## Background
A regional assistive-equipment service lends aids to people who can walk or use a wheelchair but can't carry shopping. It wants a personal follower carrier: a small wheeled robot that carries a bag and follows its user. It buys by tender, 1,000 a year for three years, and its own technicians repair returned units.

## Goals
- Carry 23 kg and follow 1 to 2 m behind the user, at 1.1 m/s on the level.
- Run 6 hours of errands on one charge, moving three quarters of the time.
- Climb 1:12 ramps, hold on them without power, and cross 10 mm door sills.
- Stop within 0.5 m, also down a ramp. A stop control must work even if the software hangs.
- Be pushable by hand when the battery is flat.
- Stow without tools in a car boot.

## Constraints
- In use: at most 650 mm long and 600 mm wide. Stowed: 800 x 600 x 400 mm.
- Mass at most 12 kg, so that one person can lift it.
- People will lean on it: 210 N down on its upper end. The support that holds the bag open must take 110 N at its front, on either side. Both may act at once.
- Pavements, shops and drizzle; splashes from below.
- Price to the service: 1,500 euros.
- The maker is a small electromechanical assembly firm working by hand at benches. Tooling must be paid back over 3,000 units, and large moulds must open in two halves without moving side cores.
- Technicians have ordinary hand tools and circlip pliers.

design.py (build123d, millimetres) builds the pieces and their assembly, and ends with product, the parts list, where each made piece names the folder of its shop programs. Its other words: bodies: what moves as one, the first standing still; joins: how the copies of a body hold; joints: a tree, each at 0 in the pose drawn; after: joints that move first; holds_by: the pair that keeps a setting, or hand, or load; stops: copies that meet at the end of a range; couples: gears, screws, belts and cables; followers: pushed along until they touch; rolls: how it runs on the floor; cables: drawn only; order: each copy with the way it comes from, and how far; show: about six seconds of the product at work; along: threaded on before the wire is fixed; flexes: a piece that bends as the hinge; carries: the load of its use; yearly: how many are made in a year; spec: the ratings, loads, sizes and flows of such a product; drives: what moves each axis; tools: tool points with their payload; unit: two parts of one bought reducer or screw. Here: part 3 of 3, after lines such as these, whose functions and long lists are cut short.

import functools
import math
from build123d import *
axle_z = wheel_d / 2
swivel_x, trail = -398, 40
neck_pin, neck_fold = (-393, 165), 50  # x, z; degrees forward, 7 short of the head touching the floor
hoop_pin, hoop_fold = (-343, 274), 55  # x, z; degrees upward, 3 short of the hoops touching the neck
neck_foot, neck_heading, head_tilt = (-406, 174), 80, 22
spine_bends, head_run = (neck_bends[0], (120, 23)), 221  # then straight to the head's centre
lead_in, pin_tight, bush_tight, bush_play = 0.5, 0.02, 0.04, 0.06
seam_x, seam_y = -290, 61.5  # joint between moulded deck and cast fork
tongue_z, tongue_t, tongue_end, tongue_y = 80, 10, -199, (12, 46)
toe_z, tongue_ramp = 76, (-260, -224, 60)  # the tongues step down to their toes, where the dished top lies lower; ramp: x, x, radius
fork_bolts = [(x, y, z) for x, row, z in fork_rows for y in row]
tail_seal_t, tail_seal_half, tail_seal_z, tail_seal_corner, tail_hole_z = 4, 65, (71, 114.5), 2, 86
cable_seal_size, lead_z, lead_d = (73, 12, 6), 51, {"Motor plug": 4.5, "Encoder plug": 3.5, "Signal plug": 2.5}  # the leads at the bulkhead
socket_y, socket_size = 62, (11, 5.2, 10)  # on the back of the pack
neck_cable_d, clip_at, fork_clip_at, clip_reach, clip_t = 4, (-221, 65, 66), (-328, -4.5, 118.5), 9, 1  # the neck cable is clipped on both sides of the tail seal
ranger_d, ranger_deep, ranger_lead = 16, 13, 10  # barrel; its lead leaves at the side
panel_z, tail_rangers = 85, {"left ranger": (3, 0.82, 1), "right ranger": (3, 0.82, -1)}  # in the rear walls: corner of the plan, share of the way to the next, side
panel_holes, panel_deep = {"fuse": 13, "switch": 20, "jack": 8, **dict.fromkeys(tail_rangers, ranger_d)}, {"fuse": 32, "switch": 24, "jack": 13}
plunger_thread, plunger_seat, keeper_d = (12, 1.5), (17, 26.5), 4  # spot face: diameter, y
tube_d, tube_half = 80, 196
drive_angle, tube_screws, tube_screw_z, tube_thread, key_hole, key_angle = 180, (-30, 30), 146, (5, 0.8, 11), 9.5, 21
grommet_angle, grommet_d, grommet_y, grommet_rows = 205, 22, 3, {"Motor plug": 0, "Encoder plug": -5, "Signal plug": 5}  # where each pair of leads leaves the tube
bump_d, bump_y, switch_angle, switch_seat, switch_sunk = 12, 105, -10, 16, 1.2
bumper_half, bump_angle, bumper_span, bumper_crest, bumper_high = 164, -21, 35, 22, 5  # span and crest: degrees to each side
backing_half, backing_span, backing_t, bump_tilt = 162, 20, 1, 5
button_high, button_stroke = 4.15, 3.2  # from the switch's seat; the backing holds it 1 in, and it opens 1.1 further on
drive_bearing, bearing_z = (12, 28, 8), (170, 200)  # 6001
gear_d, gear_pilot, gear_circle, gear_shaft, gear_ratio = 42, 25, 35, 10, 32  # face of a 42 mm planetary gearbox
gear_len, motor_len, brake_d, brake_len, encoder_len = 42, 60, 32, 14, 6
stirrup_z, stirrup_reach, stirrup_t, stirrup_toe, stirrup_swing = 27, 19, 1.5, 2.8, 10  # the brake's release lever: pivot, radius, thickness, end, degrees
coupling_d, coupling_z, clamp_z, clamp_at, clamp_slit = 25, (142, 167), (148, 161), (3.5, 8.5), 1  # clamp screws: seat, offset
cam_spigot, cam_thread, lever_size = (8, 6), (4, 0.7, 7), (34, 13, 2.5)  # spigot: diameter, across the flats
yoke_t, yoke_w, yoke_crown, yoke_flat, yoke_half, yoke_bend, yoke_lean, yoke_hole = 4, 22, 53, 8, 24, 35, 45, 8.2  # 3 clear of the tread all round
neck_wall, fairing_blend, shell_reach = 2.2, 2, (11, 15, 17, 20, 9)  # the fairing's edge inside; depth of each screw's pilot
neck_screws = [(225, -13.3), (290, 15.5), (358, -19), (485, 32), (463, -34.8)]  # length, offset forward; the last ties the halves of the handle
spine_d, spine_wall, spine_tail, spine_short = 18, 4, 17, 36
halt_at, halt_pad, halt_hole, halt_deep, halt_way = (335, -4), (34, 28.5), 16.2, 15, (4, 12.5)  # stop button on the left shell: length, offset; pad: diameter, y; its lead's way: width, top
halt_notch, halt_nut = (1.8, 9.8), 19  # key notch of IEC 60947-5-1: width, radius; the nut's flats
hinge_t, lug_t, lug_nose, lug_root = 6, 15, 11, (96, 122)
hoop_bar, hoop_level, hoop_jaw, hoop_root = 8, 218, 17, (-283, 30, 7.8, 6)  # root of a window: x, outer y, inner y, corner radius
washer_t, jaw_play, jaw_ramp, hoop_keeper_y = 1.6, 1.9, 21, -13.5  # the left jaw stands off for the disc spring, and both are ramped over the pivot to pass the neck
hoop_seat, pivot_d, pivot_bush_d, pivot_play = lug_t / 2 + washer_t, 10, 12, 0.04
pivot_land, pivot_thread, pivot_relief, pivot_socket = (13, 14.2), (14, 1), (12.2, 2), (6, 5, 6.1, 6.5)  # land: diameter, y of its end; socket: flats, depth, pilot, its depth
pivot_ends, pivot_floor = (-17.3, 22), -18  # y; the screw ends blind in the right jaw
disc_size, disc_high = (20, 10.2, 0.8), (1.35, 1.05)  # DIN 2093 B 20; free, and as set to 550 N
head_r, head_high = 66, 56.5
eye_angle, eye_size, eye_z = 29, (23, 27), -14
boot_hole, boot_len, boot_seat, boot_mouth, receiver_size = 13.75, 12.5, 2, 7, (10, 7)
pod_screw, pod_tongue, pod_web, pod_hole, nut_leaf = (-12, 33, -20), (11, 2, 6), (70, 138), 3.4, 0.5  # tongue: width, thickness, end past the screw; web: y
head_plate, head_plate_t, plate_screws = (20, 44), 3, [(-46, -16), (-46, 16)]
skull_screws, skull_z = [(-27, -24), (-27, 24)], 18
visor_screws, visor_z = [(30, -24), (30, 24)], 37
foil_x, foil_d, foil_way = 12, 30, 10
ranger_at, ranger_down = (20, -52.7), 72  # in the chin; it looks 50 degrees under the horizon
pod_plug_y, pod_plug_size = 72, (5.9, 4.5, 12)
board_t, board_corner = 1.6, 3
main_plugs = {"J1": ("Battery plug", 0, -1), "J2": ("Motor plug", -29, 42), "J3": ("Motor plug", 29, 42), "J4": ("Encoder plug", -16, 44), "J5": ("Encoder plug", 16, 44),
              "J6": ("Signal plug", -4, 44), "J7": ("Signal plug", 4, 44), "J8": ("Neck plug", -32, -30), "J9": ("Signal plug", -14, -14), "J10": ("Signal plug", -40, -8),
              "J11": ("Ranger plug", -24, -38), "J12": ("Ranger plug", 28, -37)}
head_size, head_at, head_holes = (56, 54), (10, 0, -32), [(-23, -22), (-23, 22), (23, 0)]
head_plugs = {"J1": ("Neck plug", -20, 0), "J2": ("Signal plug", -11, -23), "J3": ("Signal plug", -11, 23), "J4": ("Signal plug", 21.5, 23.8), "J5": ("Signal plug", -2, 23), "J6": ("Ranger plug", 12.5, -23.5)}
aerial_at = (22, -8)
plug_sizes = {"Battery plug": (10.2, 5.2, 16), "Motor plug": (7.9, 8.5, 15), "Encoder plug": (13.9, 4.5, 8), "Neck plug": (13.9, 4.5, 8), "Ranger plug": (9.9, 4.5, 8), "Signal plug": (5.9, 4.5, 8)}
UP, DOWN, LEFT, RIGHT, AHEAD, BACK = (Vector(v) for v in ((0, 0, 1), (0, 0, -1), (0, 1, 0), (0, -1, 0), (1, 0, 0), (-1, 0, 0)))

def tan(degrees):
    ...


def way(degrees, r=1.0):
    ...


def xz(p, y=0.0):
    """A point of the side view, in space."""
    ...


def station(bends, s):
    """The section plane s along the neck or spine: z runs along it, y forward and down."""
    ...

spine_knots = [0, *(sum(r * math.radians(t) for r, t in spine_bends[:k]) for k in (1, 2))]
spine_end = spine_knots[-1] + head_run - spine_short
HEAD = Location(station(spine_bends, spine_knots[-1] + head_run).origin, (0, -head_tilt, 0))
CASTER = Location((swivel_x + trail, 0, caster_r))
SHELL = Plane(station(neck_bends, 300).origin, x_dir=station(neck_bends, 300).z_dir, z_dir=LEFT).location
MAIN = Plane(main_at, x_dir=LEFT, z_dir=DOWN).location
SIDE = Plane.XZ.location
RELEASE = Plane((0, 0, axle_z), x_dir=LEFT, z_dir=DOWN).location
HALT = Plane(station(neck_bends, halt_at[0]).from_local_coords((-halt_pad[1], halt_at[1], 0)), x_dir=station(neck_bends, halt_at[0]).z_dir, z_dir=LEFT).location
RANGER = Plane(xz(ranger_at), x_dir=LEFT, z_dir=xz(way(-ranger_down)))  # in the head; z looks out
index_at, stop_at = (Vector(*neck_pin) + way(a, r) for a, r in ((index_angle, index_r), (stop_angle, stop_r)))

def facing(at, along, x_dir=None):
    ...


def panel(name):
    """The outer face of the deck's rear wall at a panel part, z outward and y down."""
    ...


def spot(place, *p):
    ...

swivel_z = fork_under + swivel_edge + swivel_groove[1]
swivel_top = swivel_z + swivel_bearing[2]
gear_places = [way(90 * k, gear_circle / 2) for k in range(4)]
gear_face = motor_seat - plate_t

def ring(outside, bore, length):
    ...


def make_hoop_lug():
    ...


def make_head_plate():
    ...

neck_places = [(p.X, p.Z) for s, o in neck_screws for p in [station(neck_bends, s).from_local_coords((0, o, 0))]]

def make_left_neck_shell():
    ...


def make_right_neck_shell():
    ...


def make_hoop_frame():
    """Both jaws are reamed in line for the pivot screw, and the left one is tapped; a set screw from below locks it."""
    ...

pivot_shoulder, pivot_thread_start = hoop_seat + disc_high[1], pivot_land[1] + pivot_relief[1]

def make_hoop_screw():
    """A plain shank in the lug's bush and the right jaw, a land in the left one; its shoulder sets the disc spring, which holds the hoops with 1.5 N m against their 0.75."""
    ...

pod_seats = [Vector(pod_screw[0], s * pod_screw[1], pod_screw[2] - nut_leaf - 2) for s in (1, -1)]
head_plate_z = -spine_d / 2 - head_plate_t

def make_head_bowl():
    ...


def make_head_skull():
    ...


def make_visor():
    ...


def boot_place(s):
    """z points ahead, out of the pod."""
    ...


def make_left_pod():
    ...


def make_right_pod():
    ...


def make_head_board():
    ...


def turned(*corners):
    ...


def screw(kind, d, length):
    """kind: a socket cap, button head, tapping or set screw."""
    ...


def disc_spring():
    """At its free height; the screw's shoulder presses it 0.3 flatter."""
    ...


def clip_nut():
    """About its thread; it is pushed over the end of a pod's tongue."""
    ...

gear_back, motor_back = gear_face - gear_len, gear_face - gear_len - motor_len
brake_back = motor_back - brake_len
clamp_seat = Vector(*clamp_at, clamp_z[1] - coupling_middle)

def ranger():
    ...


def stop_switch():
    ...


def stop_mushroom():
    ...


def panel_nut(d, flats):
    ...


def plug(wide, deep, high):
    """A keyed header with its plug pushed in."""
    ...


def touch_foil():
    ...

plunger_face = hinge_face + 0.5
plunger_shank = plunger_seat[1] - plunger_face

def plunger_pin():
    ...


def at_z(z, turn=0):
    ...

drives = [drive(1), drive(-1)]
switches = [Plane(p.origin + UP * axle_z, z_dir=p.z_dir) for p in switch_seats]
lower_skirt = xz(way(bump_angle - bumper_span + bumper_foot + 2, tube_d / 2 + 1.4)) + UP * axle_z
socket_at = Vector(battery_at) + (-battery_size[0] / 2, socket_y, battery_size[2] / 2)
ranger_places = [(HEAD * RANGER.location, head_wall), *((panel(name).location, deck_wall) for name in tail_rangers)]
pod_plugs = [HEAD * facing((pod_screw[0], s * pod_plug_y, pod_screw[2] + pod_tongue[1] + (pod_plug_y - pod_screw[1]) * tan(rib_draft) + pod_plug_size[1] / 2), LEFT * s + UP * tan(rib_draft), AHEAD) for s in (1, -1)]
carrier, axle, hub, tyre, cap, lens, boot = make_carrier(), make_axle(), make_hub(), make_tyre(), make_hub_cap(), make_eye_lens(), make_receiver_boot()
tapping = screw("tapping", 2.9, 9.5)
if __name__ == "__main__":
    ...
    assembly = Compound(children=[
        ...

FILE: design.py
        facing(xz(index_at, plunger_face), LEFT) * plunger_pin(),  # Plunger pin-1
        Location(xz(hoop_pin, lug_t / 2)) * SIDE * make_hoop_lug(),  # Hoop lug-1
        HEAD * Location((plate_screws[0][0], 0, head_plate_z)) * make_head_plate(),  # Head plate-1
        SHELL * make_left_neck_shell(),  # Left neck shell-1
        SHELL * make_right_neck_shell(),  # Right neck shell-1
        *[facing(xz(p, 3), LEFT) * tapping for p in neck_places],  # Shell screw
        HALT * stop_switch(),  # Stop switch-1
        HALT * stop_mushroom(),  # Stop button-1
        HALT * at_z(-neck_wall - 2.5) * panel_nut(halt_hole - 0.2, halt_nut),  # Stop nut-1
        make_hoop_frame(),  # Hoop frame-1
        *[facing(xz(hoop_pin, s * lug_t / 2), LEFT * s) * ring(disc_size[0], pivot_d + 0.5, washer_t) for s in (1, -1)],  # Friction washer
        facing(xz(hoop_pin, -lug_t / 2), LEFT) * ring(pivot_bush_d + bush_tight, pivot_d - pivot_play + bush_play, lug_t),  # Hoop bush-1
        facing(xz(hoop_pin, hoop_seat), LEFT) * disc_spring(),  # Disc spring-1
        facing(xz(hoop_pin), LEFT) * make_hoop_screw(),  # Hoop screw-1
        facing(xz(hoop_pin, hoop_keeper_y) + DOWN * ((pivot_d - pivot_play) / 2 + 12), DOWN) * screw("set", 4, 12),  # Hoop keeper-1
        HEAD * make_head_bowl(),  # Head bowl-1
        HEAD * make_head_skull(),  # Head skull-1
        HEAD * make_visor(),  # Visor-1
        HEAD * touch_foil(),  # Touch foil-1
        *[p * ranger() for p, _ in ranger_places],  # Ranger
        *[p * at_z(-wall - 2.5, 30) * panel_nut(ranger_d, 18) for p, wall in ranger_places],  # Ranger nut
        *[HEAD * at_z(0, s * eye_angle) * lens for s in (1, -1)],  # Eye lens
        HEAD * make_left_pod(),  # Left pod-1
        HEAD * make_right_pod(),  # Right pod-1
        *[HEAD * Location((p.X, p.Y, pod_screw[2]), (0, 0, 90 * s)) * clip_nut() for p, s in zip(pod_seats, (1, -1))],  # Clip nut
        *[HEAD * facing(p, DOWN) * screw("button", 3, 8) for p in pod_seats],  # Pod screw
        *[HEAD * boot_place(s) * boot for s in (1, -1)],  # Receiver boot
        *[HEAD * boot_place(s) * turned((0, 2), (5, 2), (5, 2 + receiver_size[1]), (0, 2 + receiver_size[1])) for s in (1, -1)],  # Ultrasonic receiver
        *[p * plug(*pod_plug_size) for p in pod_plugs],  # Pod plug
        HEAD * Location(head_at) * make_head_board(),  # Head board-1
        HEAD * Location(Vector(head_at) + (*aerial_at, board_t)) * ring(5, 3.8, 24),  # Aerial-1
        *[HEAD * Location(Vector(head_at) + Vector(u, v, board_t)) * tapping for u, v in head_holes],  # Board screw
        *[HEAD * facing((x, y, visor_z - 2), DOWN) * tapping for x, y in visor_screws],  # Visor screw
        *[HEAD * Location((x, y, -spine_d / 2)) * screw("tapping", 3.5, 13) for x, y in plate_screws],  # Head screw
        *[HEAD * facing((x, y, skull_z - 2.5), DOWN) * screw("tapping", 3.5, 13) for x, y in skull_screws],  # Head screw
    ])


# ================================================================ cables
def lead(corners, d, body="frame"):
    """The points and directions of a cable that runs through corners with bends of 3.4 diameters."""
    p = [Vector(c) for c in corners]
    ways = [(b - a).normalized() for a, b in zip(p, p[1:])]
    bends = [(c + w * s * 3.4 * d * tan(u.get_angle(v) / 2), w) for c, u, v in zip(p[1:], ways, ways[1:]) for w, s in ((u, -1), (v, 1))]
    return [[body, list(at), list(w)] for at, w in [(p[0], ways[0]), *bends, (p[-1], ways[-1])]]


def cable(d, finish, *runs):
    return {"d": d, "finish": finish + " rubber", "through": [point for run in runs for point in run]}


def wire(d, finish, corners, body="frame"):
    return cable(d, finish, lead(corners, d, body))


def into(ref, z, dy=0):
    """Under a plug of the main board at height z, and then up into it."""
    kind, u, v = main_plugs[ref]
    p = spot(MAIN, u + dy, v, board_t + plug_sizes[kind][2])
    return [Vector(p.X, p.Y, z), p]


def onto(ref, z):
    kind, u, v = head_plugs[ref]
    p = Vector(head_at) + Vector(u, v, board_t + plug_sizes[kind][2])
    return [spot(HEAD, p.X, p.Y, z), spot(HEAD, *p)]


def in_tube(out, down, y):
    """out: toward the grommet; down: across it."""
    return xz(way(grommet_angle, out) + way(grommet_angle + 90, down), y) + UP * axle_z


def to_board(out, s, ref):
    """From the grommet along the trough under the fin, and through the seal in the bulkhead."""
    turn, under = in_tube(out, grommet_rows[main_plugs[ref][0]], s * grommet_y), into(ref, lead_z)
    return [turn, Vector(turn.X, under[0].Y, lead_z), *under]


def from_tube(kind, finish, start, out, s, ref):
    """start: the lead's first corners, up to the line of its hole in the grommet."""
    return wire(lead_d[kind], finish, [*start, *to_board(out, s, ref)])


def in_head(d, *corners):
    return wire(d, "grey", [c if isinstance(c, Vector) else spot(HEAD, *c) for c in corners], "neck")


def tail(name, more=0, up=0):
    return panel(name).offset(-panel_deep[name] - more).origin + UP * up


def from_ranger(name, z, *corners):
    """Down from a tail ranger's barrel to height z, and on."""
    start = panel(name).from_local_coords((0, ranger_d / 2, -ranger_lead))
    return wire(2.5, "grey", [start, (start.X, start.Y, z), *corners])


pack_x, bump_lane = socket_at.X - socket_size[2], xz(way(switch_angle, 30)) + UP * axle_z
halt_lead = [spot(HALT, -8, 0, -13), spot(HALT, -30, 0, -13), spot(HALT, -28, -8, -halt_pad[1]), *(spot(HEAD, x, 0, spine_d / 2 + 1.5) for x in (-230, -32)), *onto("J5", spine_d / 2 + 1.5)]
through_fork = [(-298.5, 0, tail_hole_z), *((x, *fork_clip_at[1:]) for x in (-315, -360)), (-360, 0, 152), (-381, 0, 152), (-389.5, 0, 140.3), (-397, 0, 140.3)]
up_the_spine = [["neck", list(p.origin), list(p.z_dir)] for s in (-spine_tail, 40, 100, 160, 220, *spine_knots[1:], spine_end - 30) for p in [station(spine_bends, s)]]

# 12.8 V rail: pack (7 Ah, 20 A) - 15 A slow fuse - main switch - J1, on 2.5 mm2; the charge socket feeds the pack's charge input (14.6 V, 1.5 A); J9 senses it and is its return.
# 5 V rail: converter U3, 2 A, for head, rangers and speaker amplifier. 3.3 V rails: a regulator on each board, 0.5 A (controller, encoders, stop loops) and 0.1 A.
# Right and left motor: bridges U1, U2, which chop at 9 A by themselves - J2, J3, on 1 mm2. Their encoders: J4, J5, pins 1 to 4 - controller U5.
# The motors face opposite ways and have like leads, so AHEAD goes to IN1 of the right bridge and to IN2 of the left.
# Brakes: transistor Q1 - J4, J5, pins 5 and 6. They lift on 0.43 A each for 0.1 s, and are then held at 40% duty, 0.9 W each. Their springs clamp them at every stop, at rest and without current.
# The lever under the tube frees both by hand, to wheel the robot without power. Before it follows, the controller tries each brake against its encoder, and refuses while they are free.
# Draw with the full load at full speed: motors 12.9 W, brakes 1.8, boards and sensors 2.5; the 90 Wh last 5.2 h. On an errand, moving three quarters of the time, it is 13.5 W and 6.6 h.
# Stop button, normally closed: head J5 - two cores of the neck cable - latch RUN on the main board, which shuts both bridges and drops the brakes; the controller can't set it while the loop is open.
# A reset clears RUN too, and so does watchdog U12 when the controller stops polling the head; every drive line has a pull-down.
# Bumper switches, normally closed, at J6 and J7, and the knock sensor U7, which feels a tyre hit: latch FREE, which does the same but lets the robot back off.
# The bumper lies behind the tyres and is the last guard: within 0.5 m of anything the robot creeps at 0.1 m/s, and a slow push on a tyre shows in current and encoder.
# Chin ranger: head J6. It sees the floor from 0.1 to 1.3 m ahead over the robot's width; for an obstacle or a drop there the loaded robot stops within 0.4 m.
# Tail rangers: J11, J12. They see the floor and what stands on it behind and beside the caster, for backing off and for the tail's swing.
# Receivers: pod plugs - head J2, J3 - amplifiers. Between the beacon's pings, drivers U9 and U10 make them send, as a sonar for edges at the head's height, 0.2 to 1 m ahead.
# Speaker: amplifier U6 - J10. Head: J8 - six cores, high-flex, through fork and spine - head J1. Touch foil: head J4 - touch chip.
# The neck cable lies still in the tail seal. The 18 mm that the fold takes come from an S-bend with 24 of slack behind the fork's clip, over the guard; the clip is tightened with the caster swung aside.
# Its plugs' housings go on after it is threaded.
# The pods' leads have a loop of 70 mm in the head, and the stop button's one in the neck: each is plugged in outside, and then its pod or shell goes on.
cables = [
    *(from_tube("Motor plug", "black", [in_tube(-18.5, 0, y * s) for y in (motor_back, grommet_y)], out, s, ref) for s, out, ref in ((1, 57, "J3"), (-1, 61, "J2"))),
    *(from_tube("Encoder plug", "grey", [in_tube(-4, -5, y * s) for y in (brake_back - encoder_len, grommet_y)], out, s, ref) for s, out, ref in ((1, 55, "J5"), (-1, 61, "J4"))),
    *(from_tube("Signal plug", "grey", [bump_lane + LEFT * s * (bump_y - 5.5), bump_lane + LEFT * s * grommet_y, in_tube(10, 5, s * grommet_y)], out, s, ref) for s, out, ref in ((1, 51, "J7"), (-1, 54, "J6"))),
    *(wire(1.5, colour, [(-120 + 2 * e, -117.5 - 2 * e, 76), (-120 + 2 * e, -114 - e, 46), (-108 + e, -100 - e, 46), (-108 + e, 95 + e, 46), *into("J10", 46, e)]) for colour, e in (("red", -1), ("black", 1))),
    wire(3, "red", [(pack_x, socket_y - 3.5, socket_at.Z), (-208, socket_y - 3.5, socket_at.Z), (-224, 58, 82), tail("fuse", 12, -2), tail("fuse", 0, -2)]),
    wire(3, "red", [tail("fuse", 0, 2), tail("fuse", 14, 2), tail("switch", 16, 2), tail("switch", 0, 2)]),
    wire(3, "red", [tail("switch", 0, -3), tail("switch", 12, -3), (-214, 112, 66), (-204, 132.5, 56), *into("J1", 56, -2.5)]),
    wire(3, "black", [(pack_x, socket_y + 3.5, socket_at.Z), (-212, socket_y + 3.5, socket_at.Z), (-208, 100, 57), (-203, 137.5, 57), *into("J1", 57, 2.5)]),
    wire(2, "red", [tail("jack", 0, 1.5), tail("jack", 7, 1.5), (-215, 90, 74), (-215, socket_y, 71), (pack_x, socket_y, socket_at.Z)]),
    wire(2, "grey", [tail("jack", 0, -1.5), tail("jack", 10, -1.5), (-205, 121, 66), *into("J9", 66)]),
    from_ranger("left ranger", 66, (-203, 142, 65), (-186, 142, 65), *into("J12", 65)),
    from_ranger("right ranger", 66, (-216, -90, 53), (-216, 111, 53), *into("J11", 53)),
    cable(neck_cable_d, "black", lead([*into("J8", 59)[::-1], *((clip_at[0], y, clip_at[2]) for y in (103, 0)), (-270, 0, tail_hole_z), *through_fork], neck_cable_d),
          up_the_spine, lead([spot(HEAD, -spine_short, 0, 0), *onto("J1", 0)], neck_cable_d, "neck")),
    *(in_head(2, *(spot(HEAD * boot_place(s), 0, 0, z) for z in (2, -5.5)), *(spot(p, 0, 0, pod_plug_size[2] + z) for z in (10, 0))) for s, p in zip((1, -1), pod_plugs)),
    *(in_head(2, spot(p, 0, 0, 0), spot(p, 0, 0, -14), (pod_screw[0], s * 44, -4), (pod_screw[0], s * 38, 30), *onto(ref, 34)) for s, p, ref in zip((1, -1), pod_plugs, ("J3", "J2"))),
    in_head(1.5, (foil_x, 0, head_high - 1), (foil_x, 0, 20), *onto("J4", -5)),
    *(wire(1.3, colour, [p + LEFT * e for p in halt_lead], "neck") for colour, e in (("red", -0.8), ("black", 0.8))),
    in_head(2.5, spot(HEAD * RANGER.location, 0, -ranger_d / 2, -ranger_lead), (-6, 0, -42), (-28, -11, -42), (-28, -11, -12), *onto("J6", -12)),
]


# ================================================================ product
def n(name, *numbers):
    return [f"{name}-{k}" for k in numbers]


def first(name, count):
    return n(name, *range(1, count + 1))


def put(copies, come=None, travel=40, **more):
    return {"put": [copies] if isinstance(copies, str) else copies, **({"from": list(come), "travel": travel} if come else {}), **more}


def thread(d, pitch, a, b, male=False):
    return {"male": male, "d": d, "pitch": pitch, "from": list(a), "to": list(b)}


def made(name, material, finish, **more):
    return {name: {"folder": name.lower().replace(" ", "_"), "material": material, "finish": finish, **more}}


def bought(name, what, material, finish, grams, **more):
    return {name: {"bought": what, "material": material, "finish": finish, "grams": grams, **more}}


def rings(name, k):
    return [f"{name} bearing outer ring-{k}", f"{name} bearing inner ring-{k}"]


def drive_steps(k, out):
    """The bench assembly of the left (1) or right (2) drive; the bearings are pressed onto the axle by their inner rings, and then slide into the carrier."""
    key, four = xz(way(drive_angle)), range(4 * k - 3, 4 * k + 1)
    return [{"group": f"gearmotor {k}", "steps": [
                put([f"{name}-{k}" for name in ("Gearbox", "Gearbox shaft", "Motor", "Motor rotor", "Brake", "Brake disc", "Brake lever", "Encoder")]), put(f"Key-{2 * k - 1}", out.cross(key)),
                put(f"Motor plate-{k}", out), put(n("Gearbox screw", *four), out), put(f"Coupling-{2 * k - 1}", out), put(f"Clamp screw-{2 * k - 1}", out.cross(key))]},
            {"group": f"axle {k}", "steps": [
                put(f"Axle-{k}"), put(rings("Drive", 2 * k), -out, 60), put(f"Drive spacer-{k}", -out, 50), put(rings("Drive", 2 * k - 1), -out, 30), put(f"Axle circlip-{k}", -out, 20), put(f"Key-{2 * k}", key)]},
            {"group": f"drive {k}", "steps": [
                put(f"Carrier-{k}"), put(f"@axle {k}", -out, 120), put(f"Bore circlip-{k}", -out, 50), put(f"O-ring-{k}", -out, 70), put(f"Coupling-{2 * k}", -out), put(f"Clamp screw-{2 * k}", key, 50),
                put(f"Coupling disc-{k}", -out), put(f"@gearmotor {k}", -out, 50), put(n("Plate screw", *four), -out, 30)]}]


silver, gearmotor = "#b4b9ba paint", "planetary gearbox motor 42 mm, 12 V 30 W, 32:1, with spring-applied brake 0.14 N m, hand release lever and 12-pulse Hall encoder"
head_up, head_ahead, ranger_way = (xz(way(head_tilt + a)) for a in (90, 0, -ranger_down))
sides = (("left", 1, LEFT), ("right", 2, RIGHT))
oldham = "Oldham coupling 25 x 25, 7 N m, offset to 0.5 mm, steel clamp hubs of bore 10 with keyway, greased bronze disc"
index_plunger = "index plunger M12x1.5 with hardened 8 mm pin and spring"
limit_switch = "sealed snap-in plunger switch with spring, normally closed, 4.2 mm stroke, opens at 2.1 mm, 24 V 0.5 A"
stop_button = "stop button 16 mm, short body, with key lug, latching 29 mm mushroom with spring, normally closed, 2-pole socket, 24 V 1 A"
range_sensor = "time-of-flight range sensor, 8 x 8 zones over 60 degrees, 3.5 m, 5 V, I2C with stored address, sealed 16 mm barrel"
swivel = "double-row angular ball bearing 3202-2RS, 15 x 35 x 15.9"
fuse_holder = "sealed panel fuse holder with 15 A slow fuse 5 x 20"
pack = "LiFePO4 battery pack 12.8 V 7 Ah 20 A with protection board, thermistor, fused one-way charge input and 3-pole MR30 socket"
on_main_board = ["Battery plug-1", "Neck plug-1", *first("Motor plug", 2), *first("Encoder plug", 2), *first("Ranger plug", 2), *first("Signal plug", 4)]
on_head_board = ["Aerial-1", "Neck plug-2", "Ranger plug-3", *n("Signal plug", 5, 6, 7, 8)]

# The owner's clip-on beacon, the bag and the charger are accessories of their own, and are left out
product = {
    "name": "Budgee follower carrier robot",
    "yearly": 1000,
    "pieces": {
        **made("Deck", "PP-GF30", "#b4b9ba plastic"), **made("Bottom cover", "ABS", "dark grey plastic"), **made("Rear fork", "aluminium A356", silver),  # the foundry ages it to T6
        **made("Cross tube", "aluminium 6063-T6", "aluminium"), **made("Bumper", "rubber EPDM", "#b9bcbe plastic"),  # light grey rubber
        **made("Bumper backing", "stainless steel 304", "steel"),
        **made("Carrier", "aluminium 6061-T6", "aluminium"), **made("Motor plate", "aluminium 5052-H32", "aluminium"), **made("Axle", "steel C45", "zinc steel"),
        **made("Drive spacer", "aluminium 6061-T6", "aluminium"), **made("Wheel spacer", "stainless steel 303", "steel"),
        **made("Release bush", "acetal (POM)", "dark grey plastic"), **made("Release cam", "stainless steel 303", "steel"), **made("Release lever", "stainless steel 304", "steel"),
        **made("Hub", "PA6-GF30", "#9a9fa0 plastic"), **made("Tyre", "rubber NR", "black rubber"), **made("Hub cap", "ABS", silver),
        **made("Battery strap", "aluminium 5052-H32", "aluminium"), **made("Battery pad", "foam", "black foam"), **made("Side pad", "foam", "black foam"),
        **made("Tail seal", "foam", "black foam"), **made("Cable seal", "foam", "black foam"),  # closed cells, self-adhesive
        **made("Caster yoke", "structural steel S355", "zinc steel"), **made("Caster stem", "structural steel S355", "zinc steel"), **made("Left hood", "ABS", silver), **made("Right hood", "ABS", silver),  # the stem is cold-drawn bar of 450 MPa
        **made("Spine", "structural steel S355", "zinc steel"), **made("Hinge plate", "structural steel S355", "zinc steel"), **made("Pivot plate", "structural steel S355", "zinc steel"),
        **made("Hoop lug", "structural steel S355", "zinc steel"), **made("Head plate", "structural steel S355", "zinc steel"),
        **made("Left neck shell", "PC-ABS", "#8f9a98 paint"), **made("Right neck shell", "PC-ABS", "#8f9a98 paint"),
        **made("Hoop frame", "aluminium A356", "#26221f paint", threads=[thread(*pivot_thread, xz(hoop_pin, pivot_land[1]), xz(hoop_pin, pivot_ends[1]))]),  # the foundry ages it to T6
        **made("Hoop screw", "stainless steel 303", "steel", threads=[thread(*pivot_thread, UP * pivot_thread_start, UP * pivot_ends[1], True)]), **made("Cable guard", "stainless steel 304", "steel"),
        **made("Head bowl", "PC-ABS", "#8c8f90 paint"), **made("Head skull", "PC-ABS", "#8c8f90 paint"), **made("Visor", "PC", "#e07a1e plastic"), **made("Eye lens", "PC", "#d8d8d0 plastic"),  # both are translucent
        **made("Left pod", "ABS", silver), **made("Right pod", "ABS", silver), **made("Receiver boot", "rubber EPDM", "black rubber"),
        **made("Main board", "FR4", "green plastic"), **made("Head board", "FR4", "green plastic"),
        **bought("Gearbox", gearmotor, "steel", "steel", 170, threads=[thread(4, 0.7, p + UP * gear_face, p + UP * (gear_face - 9)) for p in gear_places]),
        **bought("Gearbox shaft", gearmotor, "steel", "steel", 110), **bought("Motor", gearmotor, "steel", "zinc steel", 190),
        **bought("Motor rotor", gearmotor, "steel", "copper", 130), **bought("Encoder", gearmotor, "PA6", "black plastic", 8),
        **bought("Brake", gearmotor, "steel", "zinc steel", 55), **bought("Brake disc", gearmotor, "steel", "steel", 5), **bought("Brake lever", gearmotor, "steel", "zinc steel", 9),
        **bought("Coupling", oldham, "steel", "blackened steel", 28, threads=[thread(4, 0.7, *((x, clamp_seat.Y, clamp_seat.Z) for x in (-clamp_slit / 2, -9)))]),
        **bought("Coupling disc", oldham, "phosphor bronze", "brass", 14),
        **bought("Lever screw", "flanged button head screw ISO 7380-2 M4 x 6", "stainless steel 304", "steel", 1.2, threads=[thread(*cam_thread[:2], (0, 0, 0), (0, 0, -6), True)]),
        **bought("Key", "parallel key DIN 6885 A 3 x 3 x 10", "steel C45", "steel", 0.7),
        **bought("Caster wheel", "barrel castor wheel 100 x 42, polyurethane on nylon, 60 kg", "PA6", "black rubber", 190),
        **bought("Swivel bearing outer ring", swivel, "steel", "steel", 45), **bought("Swivel bearing inner ring", swivel, "steel", "steel", 21),
        **bought("Swivel cap", "end cover seal VK 28 x 4", "rubber NBR", "black rubber", 3),
        **bought("Hinge pin", "pull dowel ISO 8735 8 x 50, hardened stainless", "stainless steel 420", "steel", 18), **bought("Stop pin", "pull dowel ISO 8735 8 x 20, hardened", "steel", "steel", 6),
        # the O-rings round the bushes' flanges keep spray out and brake the fold; the neck is lowered by its handle
        **bought("Hinge bush", "flanged PTFE-lined steel bush ISO 3547 8 x 10 x 7.5", "steel", "steel", 2.2), **bought("Hoop bush", "PTFE-lined steel bush ISO 3547 10 x 12 x 15", "steel", "steel", 4),
        **bought("Friction washer", "friction washer 20 x 10.5 x 1.6", "phenolic laminate", "brown plastic", 0.5),
        **bought("Disc spring", "disc spring DIN 2093 B 20, 20 x 10.2 x 0.8, stainless", "stainless spring steel 301", "steel", 1.5, flexible=True),
        **bought("Clip nut", "U-clip nut M3 for a 2 mm panel", "spring steel", "blackened steel", 1, flexible=True, threads=[thread(3, 0.5, (0, 0, pod_tongue[1]), (0, 0, pod_tongue[1] + 3))]),
        **bought("Cable clip", "P-clip for 4 mm cable", "PA6", "white plastic", 0.5),
        **bought("Plunger", index_plunger, "steel", "zinc steel", 9, threads=[thread(*plunger_thread, (0, 0, 0), (0, 0, plunger_shank), True)]), **bought("Plunger pin", index_plunger, "steel", "blackened steel", 9),
        **bought("Bore circlip", "circlip DIN 472 28 x 1.2", "spring steel", "blackened steel", 1.8, flexible=True),
        **bought("Axle circlip", "circlip DIN 471 12 x 1", "spring steel", "blackened steel", 0.5, flexible=True),
        **bought("Stem circlip", "circlip DIN 471 15 x 1", "spring steel", "blackened steel", 0.7, flexible=True),
        **bought("Swivel circlip", "circlip DIN 472 35 x 1.5, stainless", "stainless spring steel 301", "steel", 3.5, flexible=True),
        **bought("Spine bush", "push-in rubber cable bush for a 10 mm hole", "rubber EPDM", "black rubber", 0.5), **bought("Grommet", "split sealing grommet for a 22 mm hole and six leads", "rubber EPDM", "black rubber", 3),
        **bought("Cover tape", "closed-cell foam sealing tape 3 x 6, self-adhesive, 1.1 m", "foam", "black foam", 3),
        **bought("Speaker membrane", "self-adhesive water-repellent acoustic mesh 40 mm", "PET", "black plastic", 0.2), **bought("Socket cap", "rubber cap for a 5.5 x 2.1 socket", "silicone", "black rubber", 0.3),

        **bought("Battery", pack, "PVC", "blue plastic", 850), **bought("Battery socket", pack, "PA6", "yellow plastic", 3),
        **bought("Bumper switch", limit_switch, "PA6", "black plastic", 3), **bought("Switch button", limit_switch, "PA6", "red plastic", 0.3),
        **bought("Stop switch", stop_button, "PA6", "black plastic", 7), **bought("Stop button", stop_button, "PA6", "red plastic", 5), **bought("Stop nut", stop_button, "PA6", "black plastic", 0.5),
        **bought("Ranger", range_sensor, "PC", "#55585a plastic", 5), **bought("Ranger nut", range_sensor, "PA6", "black plastic", 0.5),
        **bought("Main switch", "sealed round snap-in rocker switch 20 mm, 12 V 20 A", "PA6", "black plastic", 6),
        **bought("Fuse holder", fuse_holder, "PA6", "black plastic", 8), **bought("Fuse nut", fuse_holder, "PA6", "black plastic", 1),
        **bought("Socket nut", "panel nut M8x1", "brass", "nickel", 1, threads=[thread(8, 1, (0, 0, 0), (0, 0, 2.5))]),
        **bought("Speaker", "speaker 40 mm, 8 ohm 1 W", "steel", "black plastic", 18), **bought("Ultrasonic receiver", "ultrasonic transducer 40 kHz, 10 mm, sends and receives", "aluminium", "black plastic", 0.7),
        **bought("Aerial", "helical aerial 433 MHz, 5 x 24", "copper", "copper", 0.6), **bought("Touch foil", "self-adhesive copper foil electrode 30 mm", "copper", "copper", 0.5),
        **bought("Battery plug", "XT30 connector with plug, 15 A", "PA6", "yellow plastic", 2), **bought("Motor plug", "JST VH 2-pole connector with plug, 10 A", "PA6", "white plastic", 1.5),
        **bought("Encoder plug", "JST PH 6-pole connector with plug", "PA6", "white plastic", 0.7), **bought("Neck plug", "JST PH 6-pole connector with plug", "PA6", "white plastic", 0.7),
        **bought("Signal plug", "JST PH 2-pole connector with plug", "PA6", "white plastic", 0.3), **bought("Ranger plug", "JST PH 4-pole connector with plug", "PA6", "white plastic", 0.5),
        **bought("Pod plug", "in-line 2-pole connector with plug, 2 mm pitch", "PA6", "white plastic", 0.4),
        # machine screws without a locknut, and the plunger, have a locking patch; the clamp screws are class 12.9 and the hoop keeper has a brass tip
        **{name: {"bought": size} for size, names in {
            "BEARING 6001": ("Drive bearing outer ring", "Drive bearing inner ring"), "BEARING 6000": ("Caster bearing outer ring", "Caster bearing inner ring"),
            "ORING 72x2": ("O-ring",), "ORING 15x1.5": ("Hinge seal",), "ORING 7.5x1.5": ("Release seal",), "JACK 5.5x2.1": ("Charge socket",),
            "ISO7380 M4x10": ("Gearbox screw", "Cover screw", "Clip screw"), "ISO7380 M5x12": ("Tube screw",), "ISO7380 M5x10": ("Strap screw",), "ISO4762 M4x10": ("Plate screw", "Clamp screw"), "ISO4762 M5x12": ("Fin screw",),
            "ISO4762 M6x20": ("Fork screw",), "ISO7380 M3x5": ("Bush screw",), "ISO4026 M4x12": ("Hoop keeper",),
            "ISO4017 M8x70": ("Caster bolt",), "ISO7040 M8": ("Caster nut", "Wheel nut"), "ISO7089 M8": ("Wheel washer",),
            "ISO7380 M3x8": ("Pod screw",), "INSERT M4x8": ("Insert M4",), "INSERT M5x9": ("Insert M5",), "INSERT M6x12": ("Insert M6",),
            "TAPPING 2.9x9.5": ("Board screw", "Speaker screw", "Hood screw", "Shell screw", "Visor screw"), "TAPPING 3.5x13": ("Head screw",)}.items() for name in names},
    },
    "bodies": {
        "frame": ["Deck-1"],
        **{f"{name} wheel": [*(f"{p}-{k}" for p in ("Axle", "Axle circlip", "Gearbox shaft", "Coupling disc", "Drive spacer", "Hub", "Tyre", "Wheel washer", "Wheel nut", "Hub cap")),
                             *(c for p in ("Drive bearing inner ring", "Coupling", "Clamp screw", "Key") for c in n(p, 2 * k - 1, 2 * k))] for name, k, _ in sides},
        **{f"{name} rotor": [f"Motor rotor-{k}", f"Brake disc-{k}"] for name, k, _ in sides},
        **{f"{name} brake lever": [f"Brake lever-{k}"] for name, k, _ in sides},
        "release": ["Release cam-1", "Release seal-1", "Release lever-1", "Lever screw-1"],
        "caster": ["Caster yoke-1", "Caster stem-1", "Stem circlip-1", "Swivel bearing inner ring-1", "Caster bolt-1", "Caster nut-1", "Left hood-1", "Right hood-1",
                   *(c for name in ("Caster bearing inner ring", "Wheel spacer", "Hood screw") for c in first(name, 2))],
        "caster wheel": ["Caster wheel-1", *first("Caster bearing outer ring", 2)],
        "lock": ["Plunger pin-1"],
        "halt": ["Stop button-1"],
        "bumper": ["Bumper backing-1"],
        **{f"{name} button": [f"Switch button-{k}"] for name, k, _ in sides},
        "neck": ["Spine-1", "Hinge plate-1", "Pivot plate-1", "Hoop lug-1", "Hoop bush-1", "Head plate-1", "Left neck shell-1", "Right neck shell-1", "Head bowl-1", "Head skull-1", "Visor-1", "Touch foil-1", "Left pod-1", "Right pod-1", "Head board-1",
                 *(c for name in ("Hinge bush", "Hinge seal", "Friction washer", "Spine bush", "Eye lens", "Receiver boot", "Ultrasonic receiver", "Pod plug", "Visor screw", "Clip nut", "Pod screw") for c in first(name, 2)),
                 "Stop switch-1", "Stop nut-1", "Ranger-1", "Ranger nut-1", *first("Shell screw", len(neck_screws)), *first("Head screw", 4), *n("Board screw", 5, 6, 7), *on_head_board],
        "hoops": ["Hoop frame-1", "Hoop screw-1", "Disc spring-1", "Hoop keeper-1"],
    },
    "joins": [
        *([c, "Deck-1", "press"] for c in first("Insert M4", 9) + first("Insert M5", 8) + first("Insert M6", len(fork_bolts))),  # knurled and set with heat
        *(j for k in (1, 2) for j in (
            *([c, f"Axle-{k}", "press"] for c in n("Drive bearing inner ring", 2 * k - 1, 2 * k)),
            *(j for shaft, i in ((f"Gearbox shaft-{k}", 2 * k - 1), (f"Axle-{k}", 2 * k)) for j in ([f"Coupling-{i}", shaft, "clamp"], [f"Key-{i}", shaft, "press"])),
            [f"Bore circlip-{k}", f"Carrier-{k}", "snap"], [f"Axle circlip-{k}", f"Axle-{k}", "snap"], [f"Tyre-{k}", f"Hub-{k}", "overmould"], [f"Hub cap-{k}", f"Hub-{k}", "snap"],
            [f"Bumper switch-{k}", "Cross tube-1", "snap"], [f"Wheel spacer-{k}", f"Caster bearing inner ring-{k}", "press"], [f"Friction washer-{k}", "Hoop lug-1", "glue"],
            [f"Caster bearing outer ring-{k}", "Caster wheel-1", "press"], [f"Hinge bush-{k}", ("Hinge plate-1", "Pivot plate-1")[k - 1], "press"], [f"Spine bush-{k}", "Spine-1", "press"],
            [f"Eye lens-{k}", "Head bowl-1", "glue"], [f"Clip nut-{k}", ("Left pod-1", "Right pod-1")[k - 1], "clamp"], [f"Pod plug-{k}", ("Left pod-1", "Right pod-1")[k - 1], "glue"],
            [f"Receiver boot-{k}", ("Left pod-1", "Right pod-1")[k - 1], "press"], [f"Ultrasonic receiver-{k}", f"Receiver boot-{k}", "press"])),
        # TIG: 3 mm fillets, and 3 mm flare welds on both sides of the lug and of each plate; holes and slots are finished after welding
        *([c, "Spine-1", "weld"] for c in ("Hinge plate-1", "Pivot plate-1", "Hoop lug-1", "Head plate-1")), ["Caster stem-1", "Caster yoke-1", "weld"], ["Hoop bush-1", "Hoop lug-1", "press"],
        ["Stem circlip-1", "Caster stem-1", "snap"], ["Hinge pin-1", "Rear fork-1", "press"], ["Stop pin-1", "Rear fork-1", "press"], ["Grommet-1", "Cross tube-1", "snap"],
        ["Swivel bearing outer ring-1", "Rear fork-1", "press"], ["Swivel circlip-1", "Rear fork-1", "snap"], ["Swivel cap-1", "Rear fork-1", "press"], ["Socket cap-1", "Charge socket-1", "press"],
        *([c, "Bottom cover-1", "glue"] for c in ("Cover tape-1", "Speaker membrane-1", "Cable seal-1")), ["Tail seal-1", "Rear fork-1", "glue"],
        *([c, "Battery-1", "glue"] for c in first("Side pad", 4)),
        ["Bumper-1", "Cross tube-1", "glue"], ["Bumper backing-1", "Bumper-1", "glue"], ["Battery pad-1", "Battery-1", "glue"], ["Main switch-1", "Deck-1", "snap"], ["Touch foil-1", "Head skull-1", "glue"],
        *([c, "Main board-1", "solder"] for c in on_main_board), *([c, "Head board-1", "solder"] for c in on_head_board),
    ],
    "joints": [
        *({"name": f"{name} {part}", "type": "hinge", "on": "frame", "moves": f"{name} {part}", "at": list(out * y + UP * axle_z), "axis": [0, 1, 0]}
          for name, _, out in sides for part, y in (("wheel", bearing_z[1]), ("rotor", gear_back))),
        {"name": "release", "type": "hinge", "on": "frame", "moves": "release", "at": list(spot(RELEASE, 0, 0, tube_d / 2)), "axis": [0, 0, 1], "holds_by": ["Release seal-1", "Release bush-1"]},
        *({"name": f"{name} brake lever", "type": "hinge", "on": "frame", "moves": f"{name} brake lever", "at": list(out * stirrup_z + UP * axle_z), "axis": list(out.cross(UP)), "range": [0, stirrup_swing]}
          for name, _, out in sides),
        {"name": "swivel", "type": "hinge", "on": "frame", "moves": "caster", "at": [swivel_x, 0, (swivel_z + swivel_top) / 2], "axis": [0, 0, 1]},
        {"name": "caster wheel", "type": "hinge", "on": "caster", "moves": "caster wheel", "at": list(CASTER.position), "axis": [0, 1, 0]},
        {"name": "lock", "type": "slide", "on": "frame", "moves": "lock", "at": list(xz(index_at, plunger_face)), "axis": [0, 1, 0], "range": [0, 8], "holds_by": ["Plunger pin-1", "Plunger-1"]},
        {"name": "halt", "type": "slide", "on": "neck", "moves": "halt", "at": list(HALT.position), "axis": [0, -1, 0], "range": [0, 4], "holds_by": ["Stop button-1", "Stop switch-1"]},
        # the strip yields on both skirts; a hit from ahead mostly tips it about the lower one
        {"name": "bump", "type": "hinge", "on": "frame", "moves": "bumper", "at": list(lower_skirt), "axis": [0, -1, 0], "range": [0, bump_tilt], "flexes": "Bumper-1"},
        *({"name": f"{name} button", "type": "slide", "on": "frame", "moves": f"{name} button", "at": list(p.origin), "axis": list(-p.z_dir), "range": [0, button_stroke]}
          for (name, _, _), p in zip(sides, switches)),
        {"name": "hoop fold", "type": "hinge", "on": "neck", "moves": "hoops", "at": list(xz(hoop_pin)), "axis": [0, -1, 0], "range": [0, hoop_fold], "holds_by": ["Friction washer-2", "Hoop frame-1"]},
        {"name": "neck fold", "type": "hinge", "on": "frame", "moves": "neck", "at": list(xz(neck_pin)), "axis": [0, 1, 0], "range": [0, neck_fold],
         "after": {"lock": 8, "hoop fold": hoop_fold}, "holds_by": ["Plunger pin-1", "Hinge plate-1"]},
    ],
    "stops": [*({"joint": "neck fold", "at": a, "between": ["Hinge plate-1", "Stop pin-1"]} for a in (0, neck_fold)),
              *({"joint": "hoop fold", "at": a, "between": ["Hoop frame-1", "Hoop lug-1"]} for a in (0, hoop_fold)),
              *({"joint": "lock", "at": a, "between": ["Plunger pin-1", "Plunger-1"]} for a in (0, 8)),
              *({"joint": "halt", "at": a, "between": ["Stop button-1", "Stop switch-1"]} for a in (0, 4))],
    "followers": [{"joint": f"{name} {part}", "between": [f"{piece}-{k}", on], "toward": -1}
                  for name, k, _ in sides for part, piece, on in (("button", "Switch button", "Bumper backing-1"), ("brake lever", "Brake lever", "Release cam-1"))],
    "couples": [{"follows": f"{name} rotor", "drive": f"{name} wheel", "ratio": gear_ratio, "between": [f"Motor rotor-{k}", f"Gearbox shaft-{k}"], "unit": True} for name, k, _ in sides],
    # 30 W at 4,000 rpm through 32:1 at 81%; the peak is the bridge's 9 A limit, the speed that on level ground; each brake holds 4.5 N m at the wheel
    "drives": [{"joint": f"{name} wheel", "by": [f"Motor-{k}", f"Motor rotor-{k}"], "rated": 1.85, "peak": 5, "speed": 950, "brake": True} for name, k, _ in sides],
    "rolls": {"along": [1, 0, 0], "wheels": [["left wheel", "Tyre-1"], ["right wheel", "Tyre-2"], ["caster wheel", "Caster wheel-1"]]},
    "tools": [{"on": "Deck-1", "at": [-140, 0, 99], "payload_kg": 23}],
    "carries": [{"on": ["Deck-1"], "newtons": 230}],
    "cables": cables,
    "order": [
        *drive_steps(1, LEFT), *drive_steps(2, RIGHT),
        {"group": "bumper", "steps": [put("Bumper-1"), put("Bumper backing-1", -xz(way(bump_angle)))]},
        {"group": "release", "steps": [put("Release cam-1"), put("Release seal-1", DOWN, 20), put("Release bush-1", DOWN)]},
        {"group": "front axle", "steps": [
            put("Cross tube-1"), put("Grommet-1", xz(way(grommet_angle))), *(put([f"Bumper switch-{k}", f"Switch button-{k}"], xz(way(switch_angle))) for k in (1, 2)), put("@bumper", xz(way(bump_angle))),
            put("@release", DOWN), put(first("Bush screw", 2), DOWN), put("Release lever-1", DOWN), put("Lever screw-1", DOWN), put("@drive 1", LEFT, 200), put("@drive 2", RIGHT, 200),
            *(put(f"Tube screw-{len(tube_screws) * k + i + 1}", spot(d, *way(a)) - d.position) for k, d in enumerate(drives) for i, a in enumerate(tube_screws))]},
        *({"group": f"top hat {k}", "steps": [put(rings("Caster", k)), put(f"Wheel spacer-{k}", out)]} for _, k, out in sides),
        {"group": "barrel wheel", "steps": [put("Caster wheel-1"), put("@top hat 1", LEFT), put("@top hat 2", RIGHT)]},
        {"group": "caster", "steps": [
            put("Caster yoke-1"), put("Caster stem-1", UP), put("@barrel wheel", xz(way(yoke_lean - 90)), 130), put("Caster bolt-1", LEFT, 90), put("Caster nut-1", RIGHT),
            put("Right hood-1", RIGHT, 70), put("Left hood-1", LEFT, 70), put(first("Hood screw", 2), LEFT)]},
        {"group": "tail", "steps": [
            put("Rear fork-1"), put("Cable clip-2", DOWN, 60), put("Cable guard-1", DOWN, 60), put("Clip screw-2", DOWN),
            put(rings("Swivel", 1), DOWN), put("Swivel circlip-1", DOWN), put("@caster", DOWN, 130), put("Stem circlip-1", UP, 60), put("Swivel cap-1", UP, 60),
            put("Tail seal-1", path=[[tongue_ramp[0] - seam_x - tail_seal_t / 2, 0, 0], [tongue_ramp[1] - tongue_ramp[0], 0, toe_z - tongue_z], [40, 0, 0]])]},
        {"group": "main electronics", "steps": [put("Main board-1"), put(on_main_board, DOWN)]},
        {"group": "head electronics", "steps": [put("Head board-1"), put(on_head_board, head_up)]},
        *(g for name, k, out in sides for g in (
            {"group": f"receiver {k}", "steps": [put(f"Receiver boot-{k}"), put(f"Ultrasonic receiver-{k}", BACK)]},
            {"group": f"{name} pod", "steps": [put(f"{name.title()} pod-1"), put(f"@receiver {k}", AHEAD), put(f"Pod plug-{k}", -out, 70), put(f"Clip nut-{k}", -out)]})),
        {"group": "face", "steps": [
            put("Head bowl-1"), put(first("Eye lens", 2), head_up, 60), put("Ranger-1", ranger_way), put("Ranger nut-1", -ranger_way, 20),
            put("@head electronics", head_up, 70), put(n("Board screw", 5, 6, 7), head_up)]},
        {"group": "left shell", "steps": [put("Left neck shell-1"), put(["Stop switch-1", "Stop button-1"], LEFT), put("Stop nut-1", RIGHT)]},
        {"group": "crown", "steps": [put("Head skull-1"), put("Touch foil-1", head_up), put("Visor-1", head_up, 70), put(first("Visor screw", 2), -head_up)]},
        {"group": "neck", "steps": [
            put("Spine-1"), put("Hinge plate-1", LEFT), put("Pivot plate-1", RIGHT), put("Hoop lug-1", AHEAD), put("Head plate-1", -head_up), put("Hoop bush-1", LEFT),
            *(put(f"{name}-{k}", out) for name in ("Hinge bush", "Hinge seal", "Friction washer") for _, k, out in sides),
            put("Spine bush-1", -xz(way(neck_heading))), put("Spine bush-2", head_ahead), put("@face", -head_up, 90), put(first("Head screw", 2), head_up), put("@crown", head_up, 90), put(n("Head screw", 3, 4), -head_up, 80),
            put("@left pod", LEFT, 60), put("@right pod", RIGHT, 60), put(first("Pod screw", 2), -head_up),
            put("Right neck shell-1", RIGHT, 150), put("@left shell", LEFT, 150), put(first("Shell screw", len(neck_screws)), LEFT)]},
        put("Deck-1"), put(first("Insert M4", 9) + first("Insert M5", 8) + first("Insert M6", len(fork_bolts)), DOWN, 70),
        *(step for k, name in enumerate(tail_rangers, 2) for step in (put(f"Ranger-{k}", panel(name).z_dir), put(f"Ranger nut-{k}", -panel(name).z_dir, 20))),
        put("Main switch-1", panel("switch").z_dir), put("Fuse holder-1", panel("fuse").z_dir), put("Fuse nut-1", -panel("fuse").z_dir, 30),
        put("Charge socket-1", panel("jack").z_dir), put("Socket nut-1", -panel("jack").z_dir, 20), put("Socket cap-1", panel("jack").z_dir),
        put("@front axle", DOWN, 100), put(first("Fin screw", 6), DOWN), put("@tail", DOWN, 160), put(first("Fork screw", len(fork_bolts)), DOWN),
        put("@main electronics", DOWN, 70), put(first("Board screw", 4), DOWN), put("Speaker-1", DOWN, 70), put(first("Speaker screw", 2), DOWN), put("Cable clip-1", DOWN), put("Clip screw-1", DOWN),
        put("@neck", UP, 60), put("Hinge pin-1", LEFT, 70), put("Stop pin-1", LEFT), put(["Plunger-1", "Plunger pin-1"], LEFT),
        put("Hoop frame-1", AHEAD, 70), put("Disc spring-1", DOWN), put("Hoop screw-1", LEFT, 60), put("Hoop keeper-1", DOWN, 25),
        {"group": "pack", "steps": [put(["Battery-1", "Battery socket-1"]), put("Battery pad-1", UP), *(put(f"Side pad-{k}", out) for k, out in enumerate((AHEAD, LEFT, BACK, RIGHT), 1))]},
        {"group": "cover", "steps": [put("Bottom cover-1"), put("Speaker membrane-1", UP), put("Cover tape-1", UP, 60), put("Cable seal-1", UP)]},
        put("@pack", DOWN, 70), put("Battery strap-1", DOWN), put(first("Strap screw", 2), DOWN), put("@cover", DOWN, 60), put(first("Cover screw", 8), DOWN),
        *(step for name, k, out in sides for step in (
            {"group": f"{name} wheel", "steps": [put(f"Hub-{k}"), put(f"Tyre-{k}", out, 70)]},  # the tyre is vulcanised round the hub, not pushed on
            put(f"@{name} wheel", out, 70), put(f"Wheel washer-{k}", out), put(f"Wheel nut-{k}", out), put(f"Hub cap-{k}", out))),
    ],
    "show": [{"move": {"swivel": 180}, "seconds": 0.8}, {"move": {"roll": 500}, "seconds": 2}, {"move": {"bump": bump_tilt}, "seconds": 0.2}, {"move": {"bump": 0}, "seconds": 0.2},
             {"move": {"roll": 350}, "seconds": 0.6}, {"move": {"halt": 4}, "seconds": 0.2},
             {"light": True, "seconds": 0.5}, {"move": {"release": 90}, "seconds": 0.4}, {"move": {"hoop fold": hoop_fold, "lock": 8}, "seconds": 1},
             {"move": {"neck fold": neck_fold}, "seconds": 1.2}, {"move": {"neck fold": 0}, "seconds": 1}, {"move": {"hoop fold": 0, "lock": 0, "halt": 0, "release": 0}, "seconds": 0.8}],
    "spec": {"grams": 9150, "size": [508, 512, 601], "volts": 12.8, "watts": 14, "run_hours": 6,
             "loads": [{"on": "Spine-1", "newtons": 210, "way": [0, 0, -1], "at": list(station(spine_bends, spine_end).origin)},  # 70 N m on the lock
                       {"on": "Hoop frame-1", "newtons": 110, "way": [0, 0, -1], "at": [-25, 0, hoop_level]}]},  # 35 N m on the stop
}
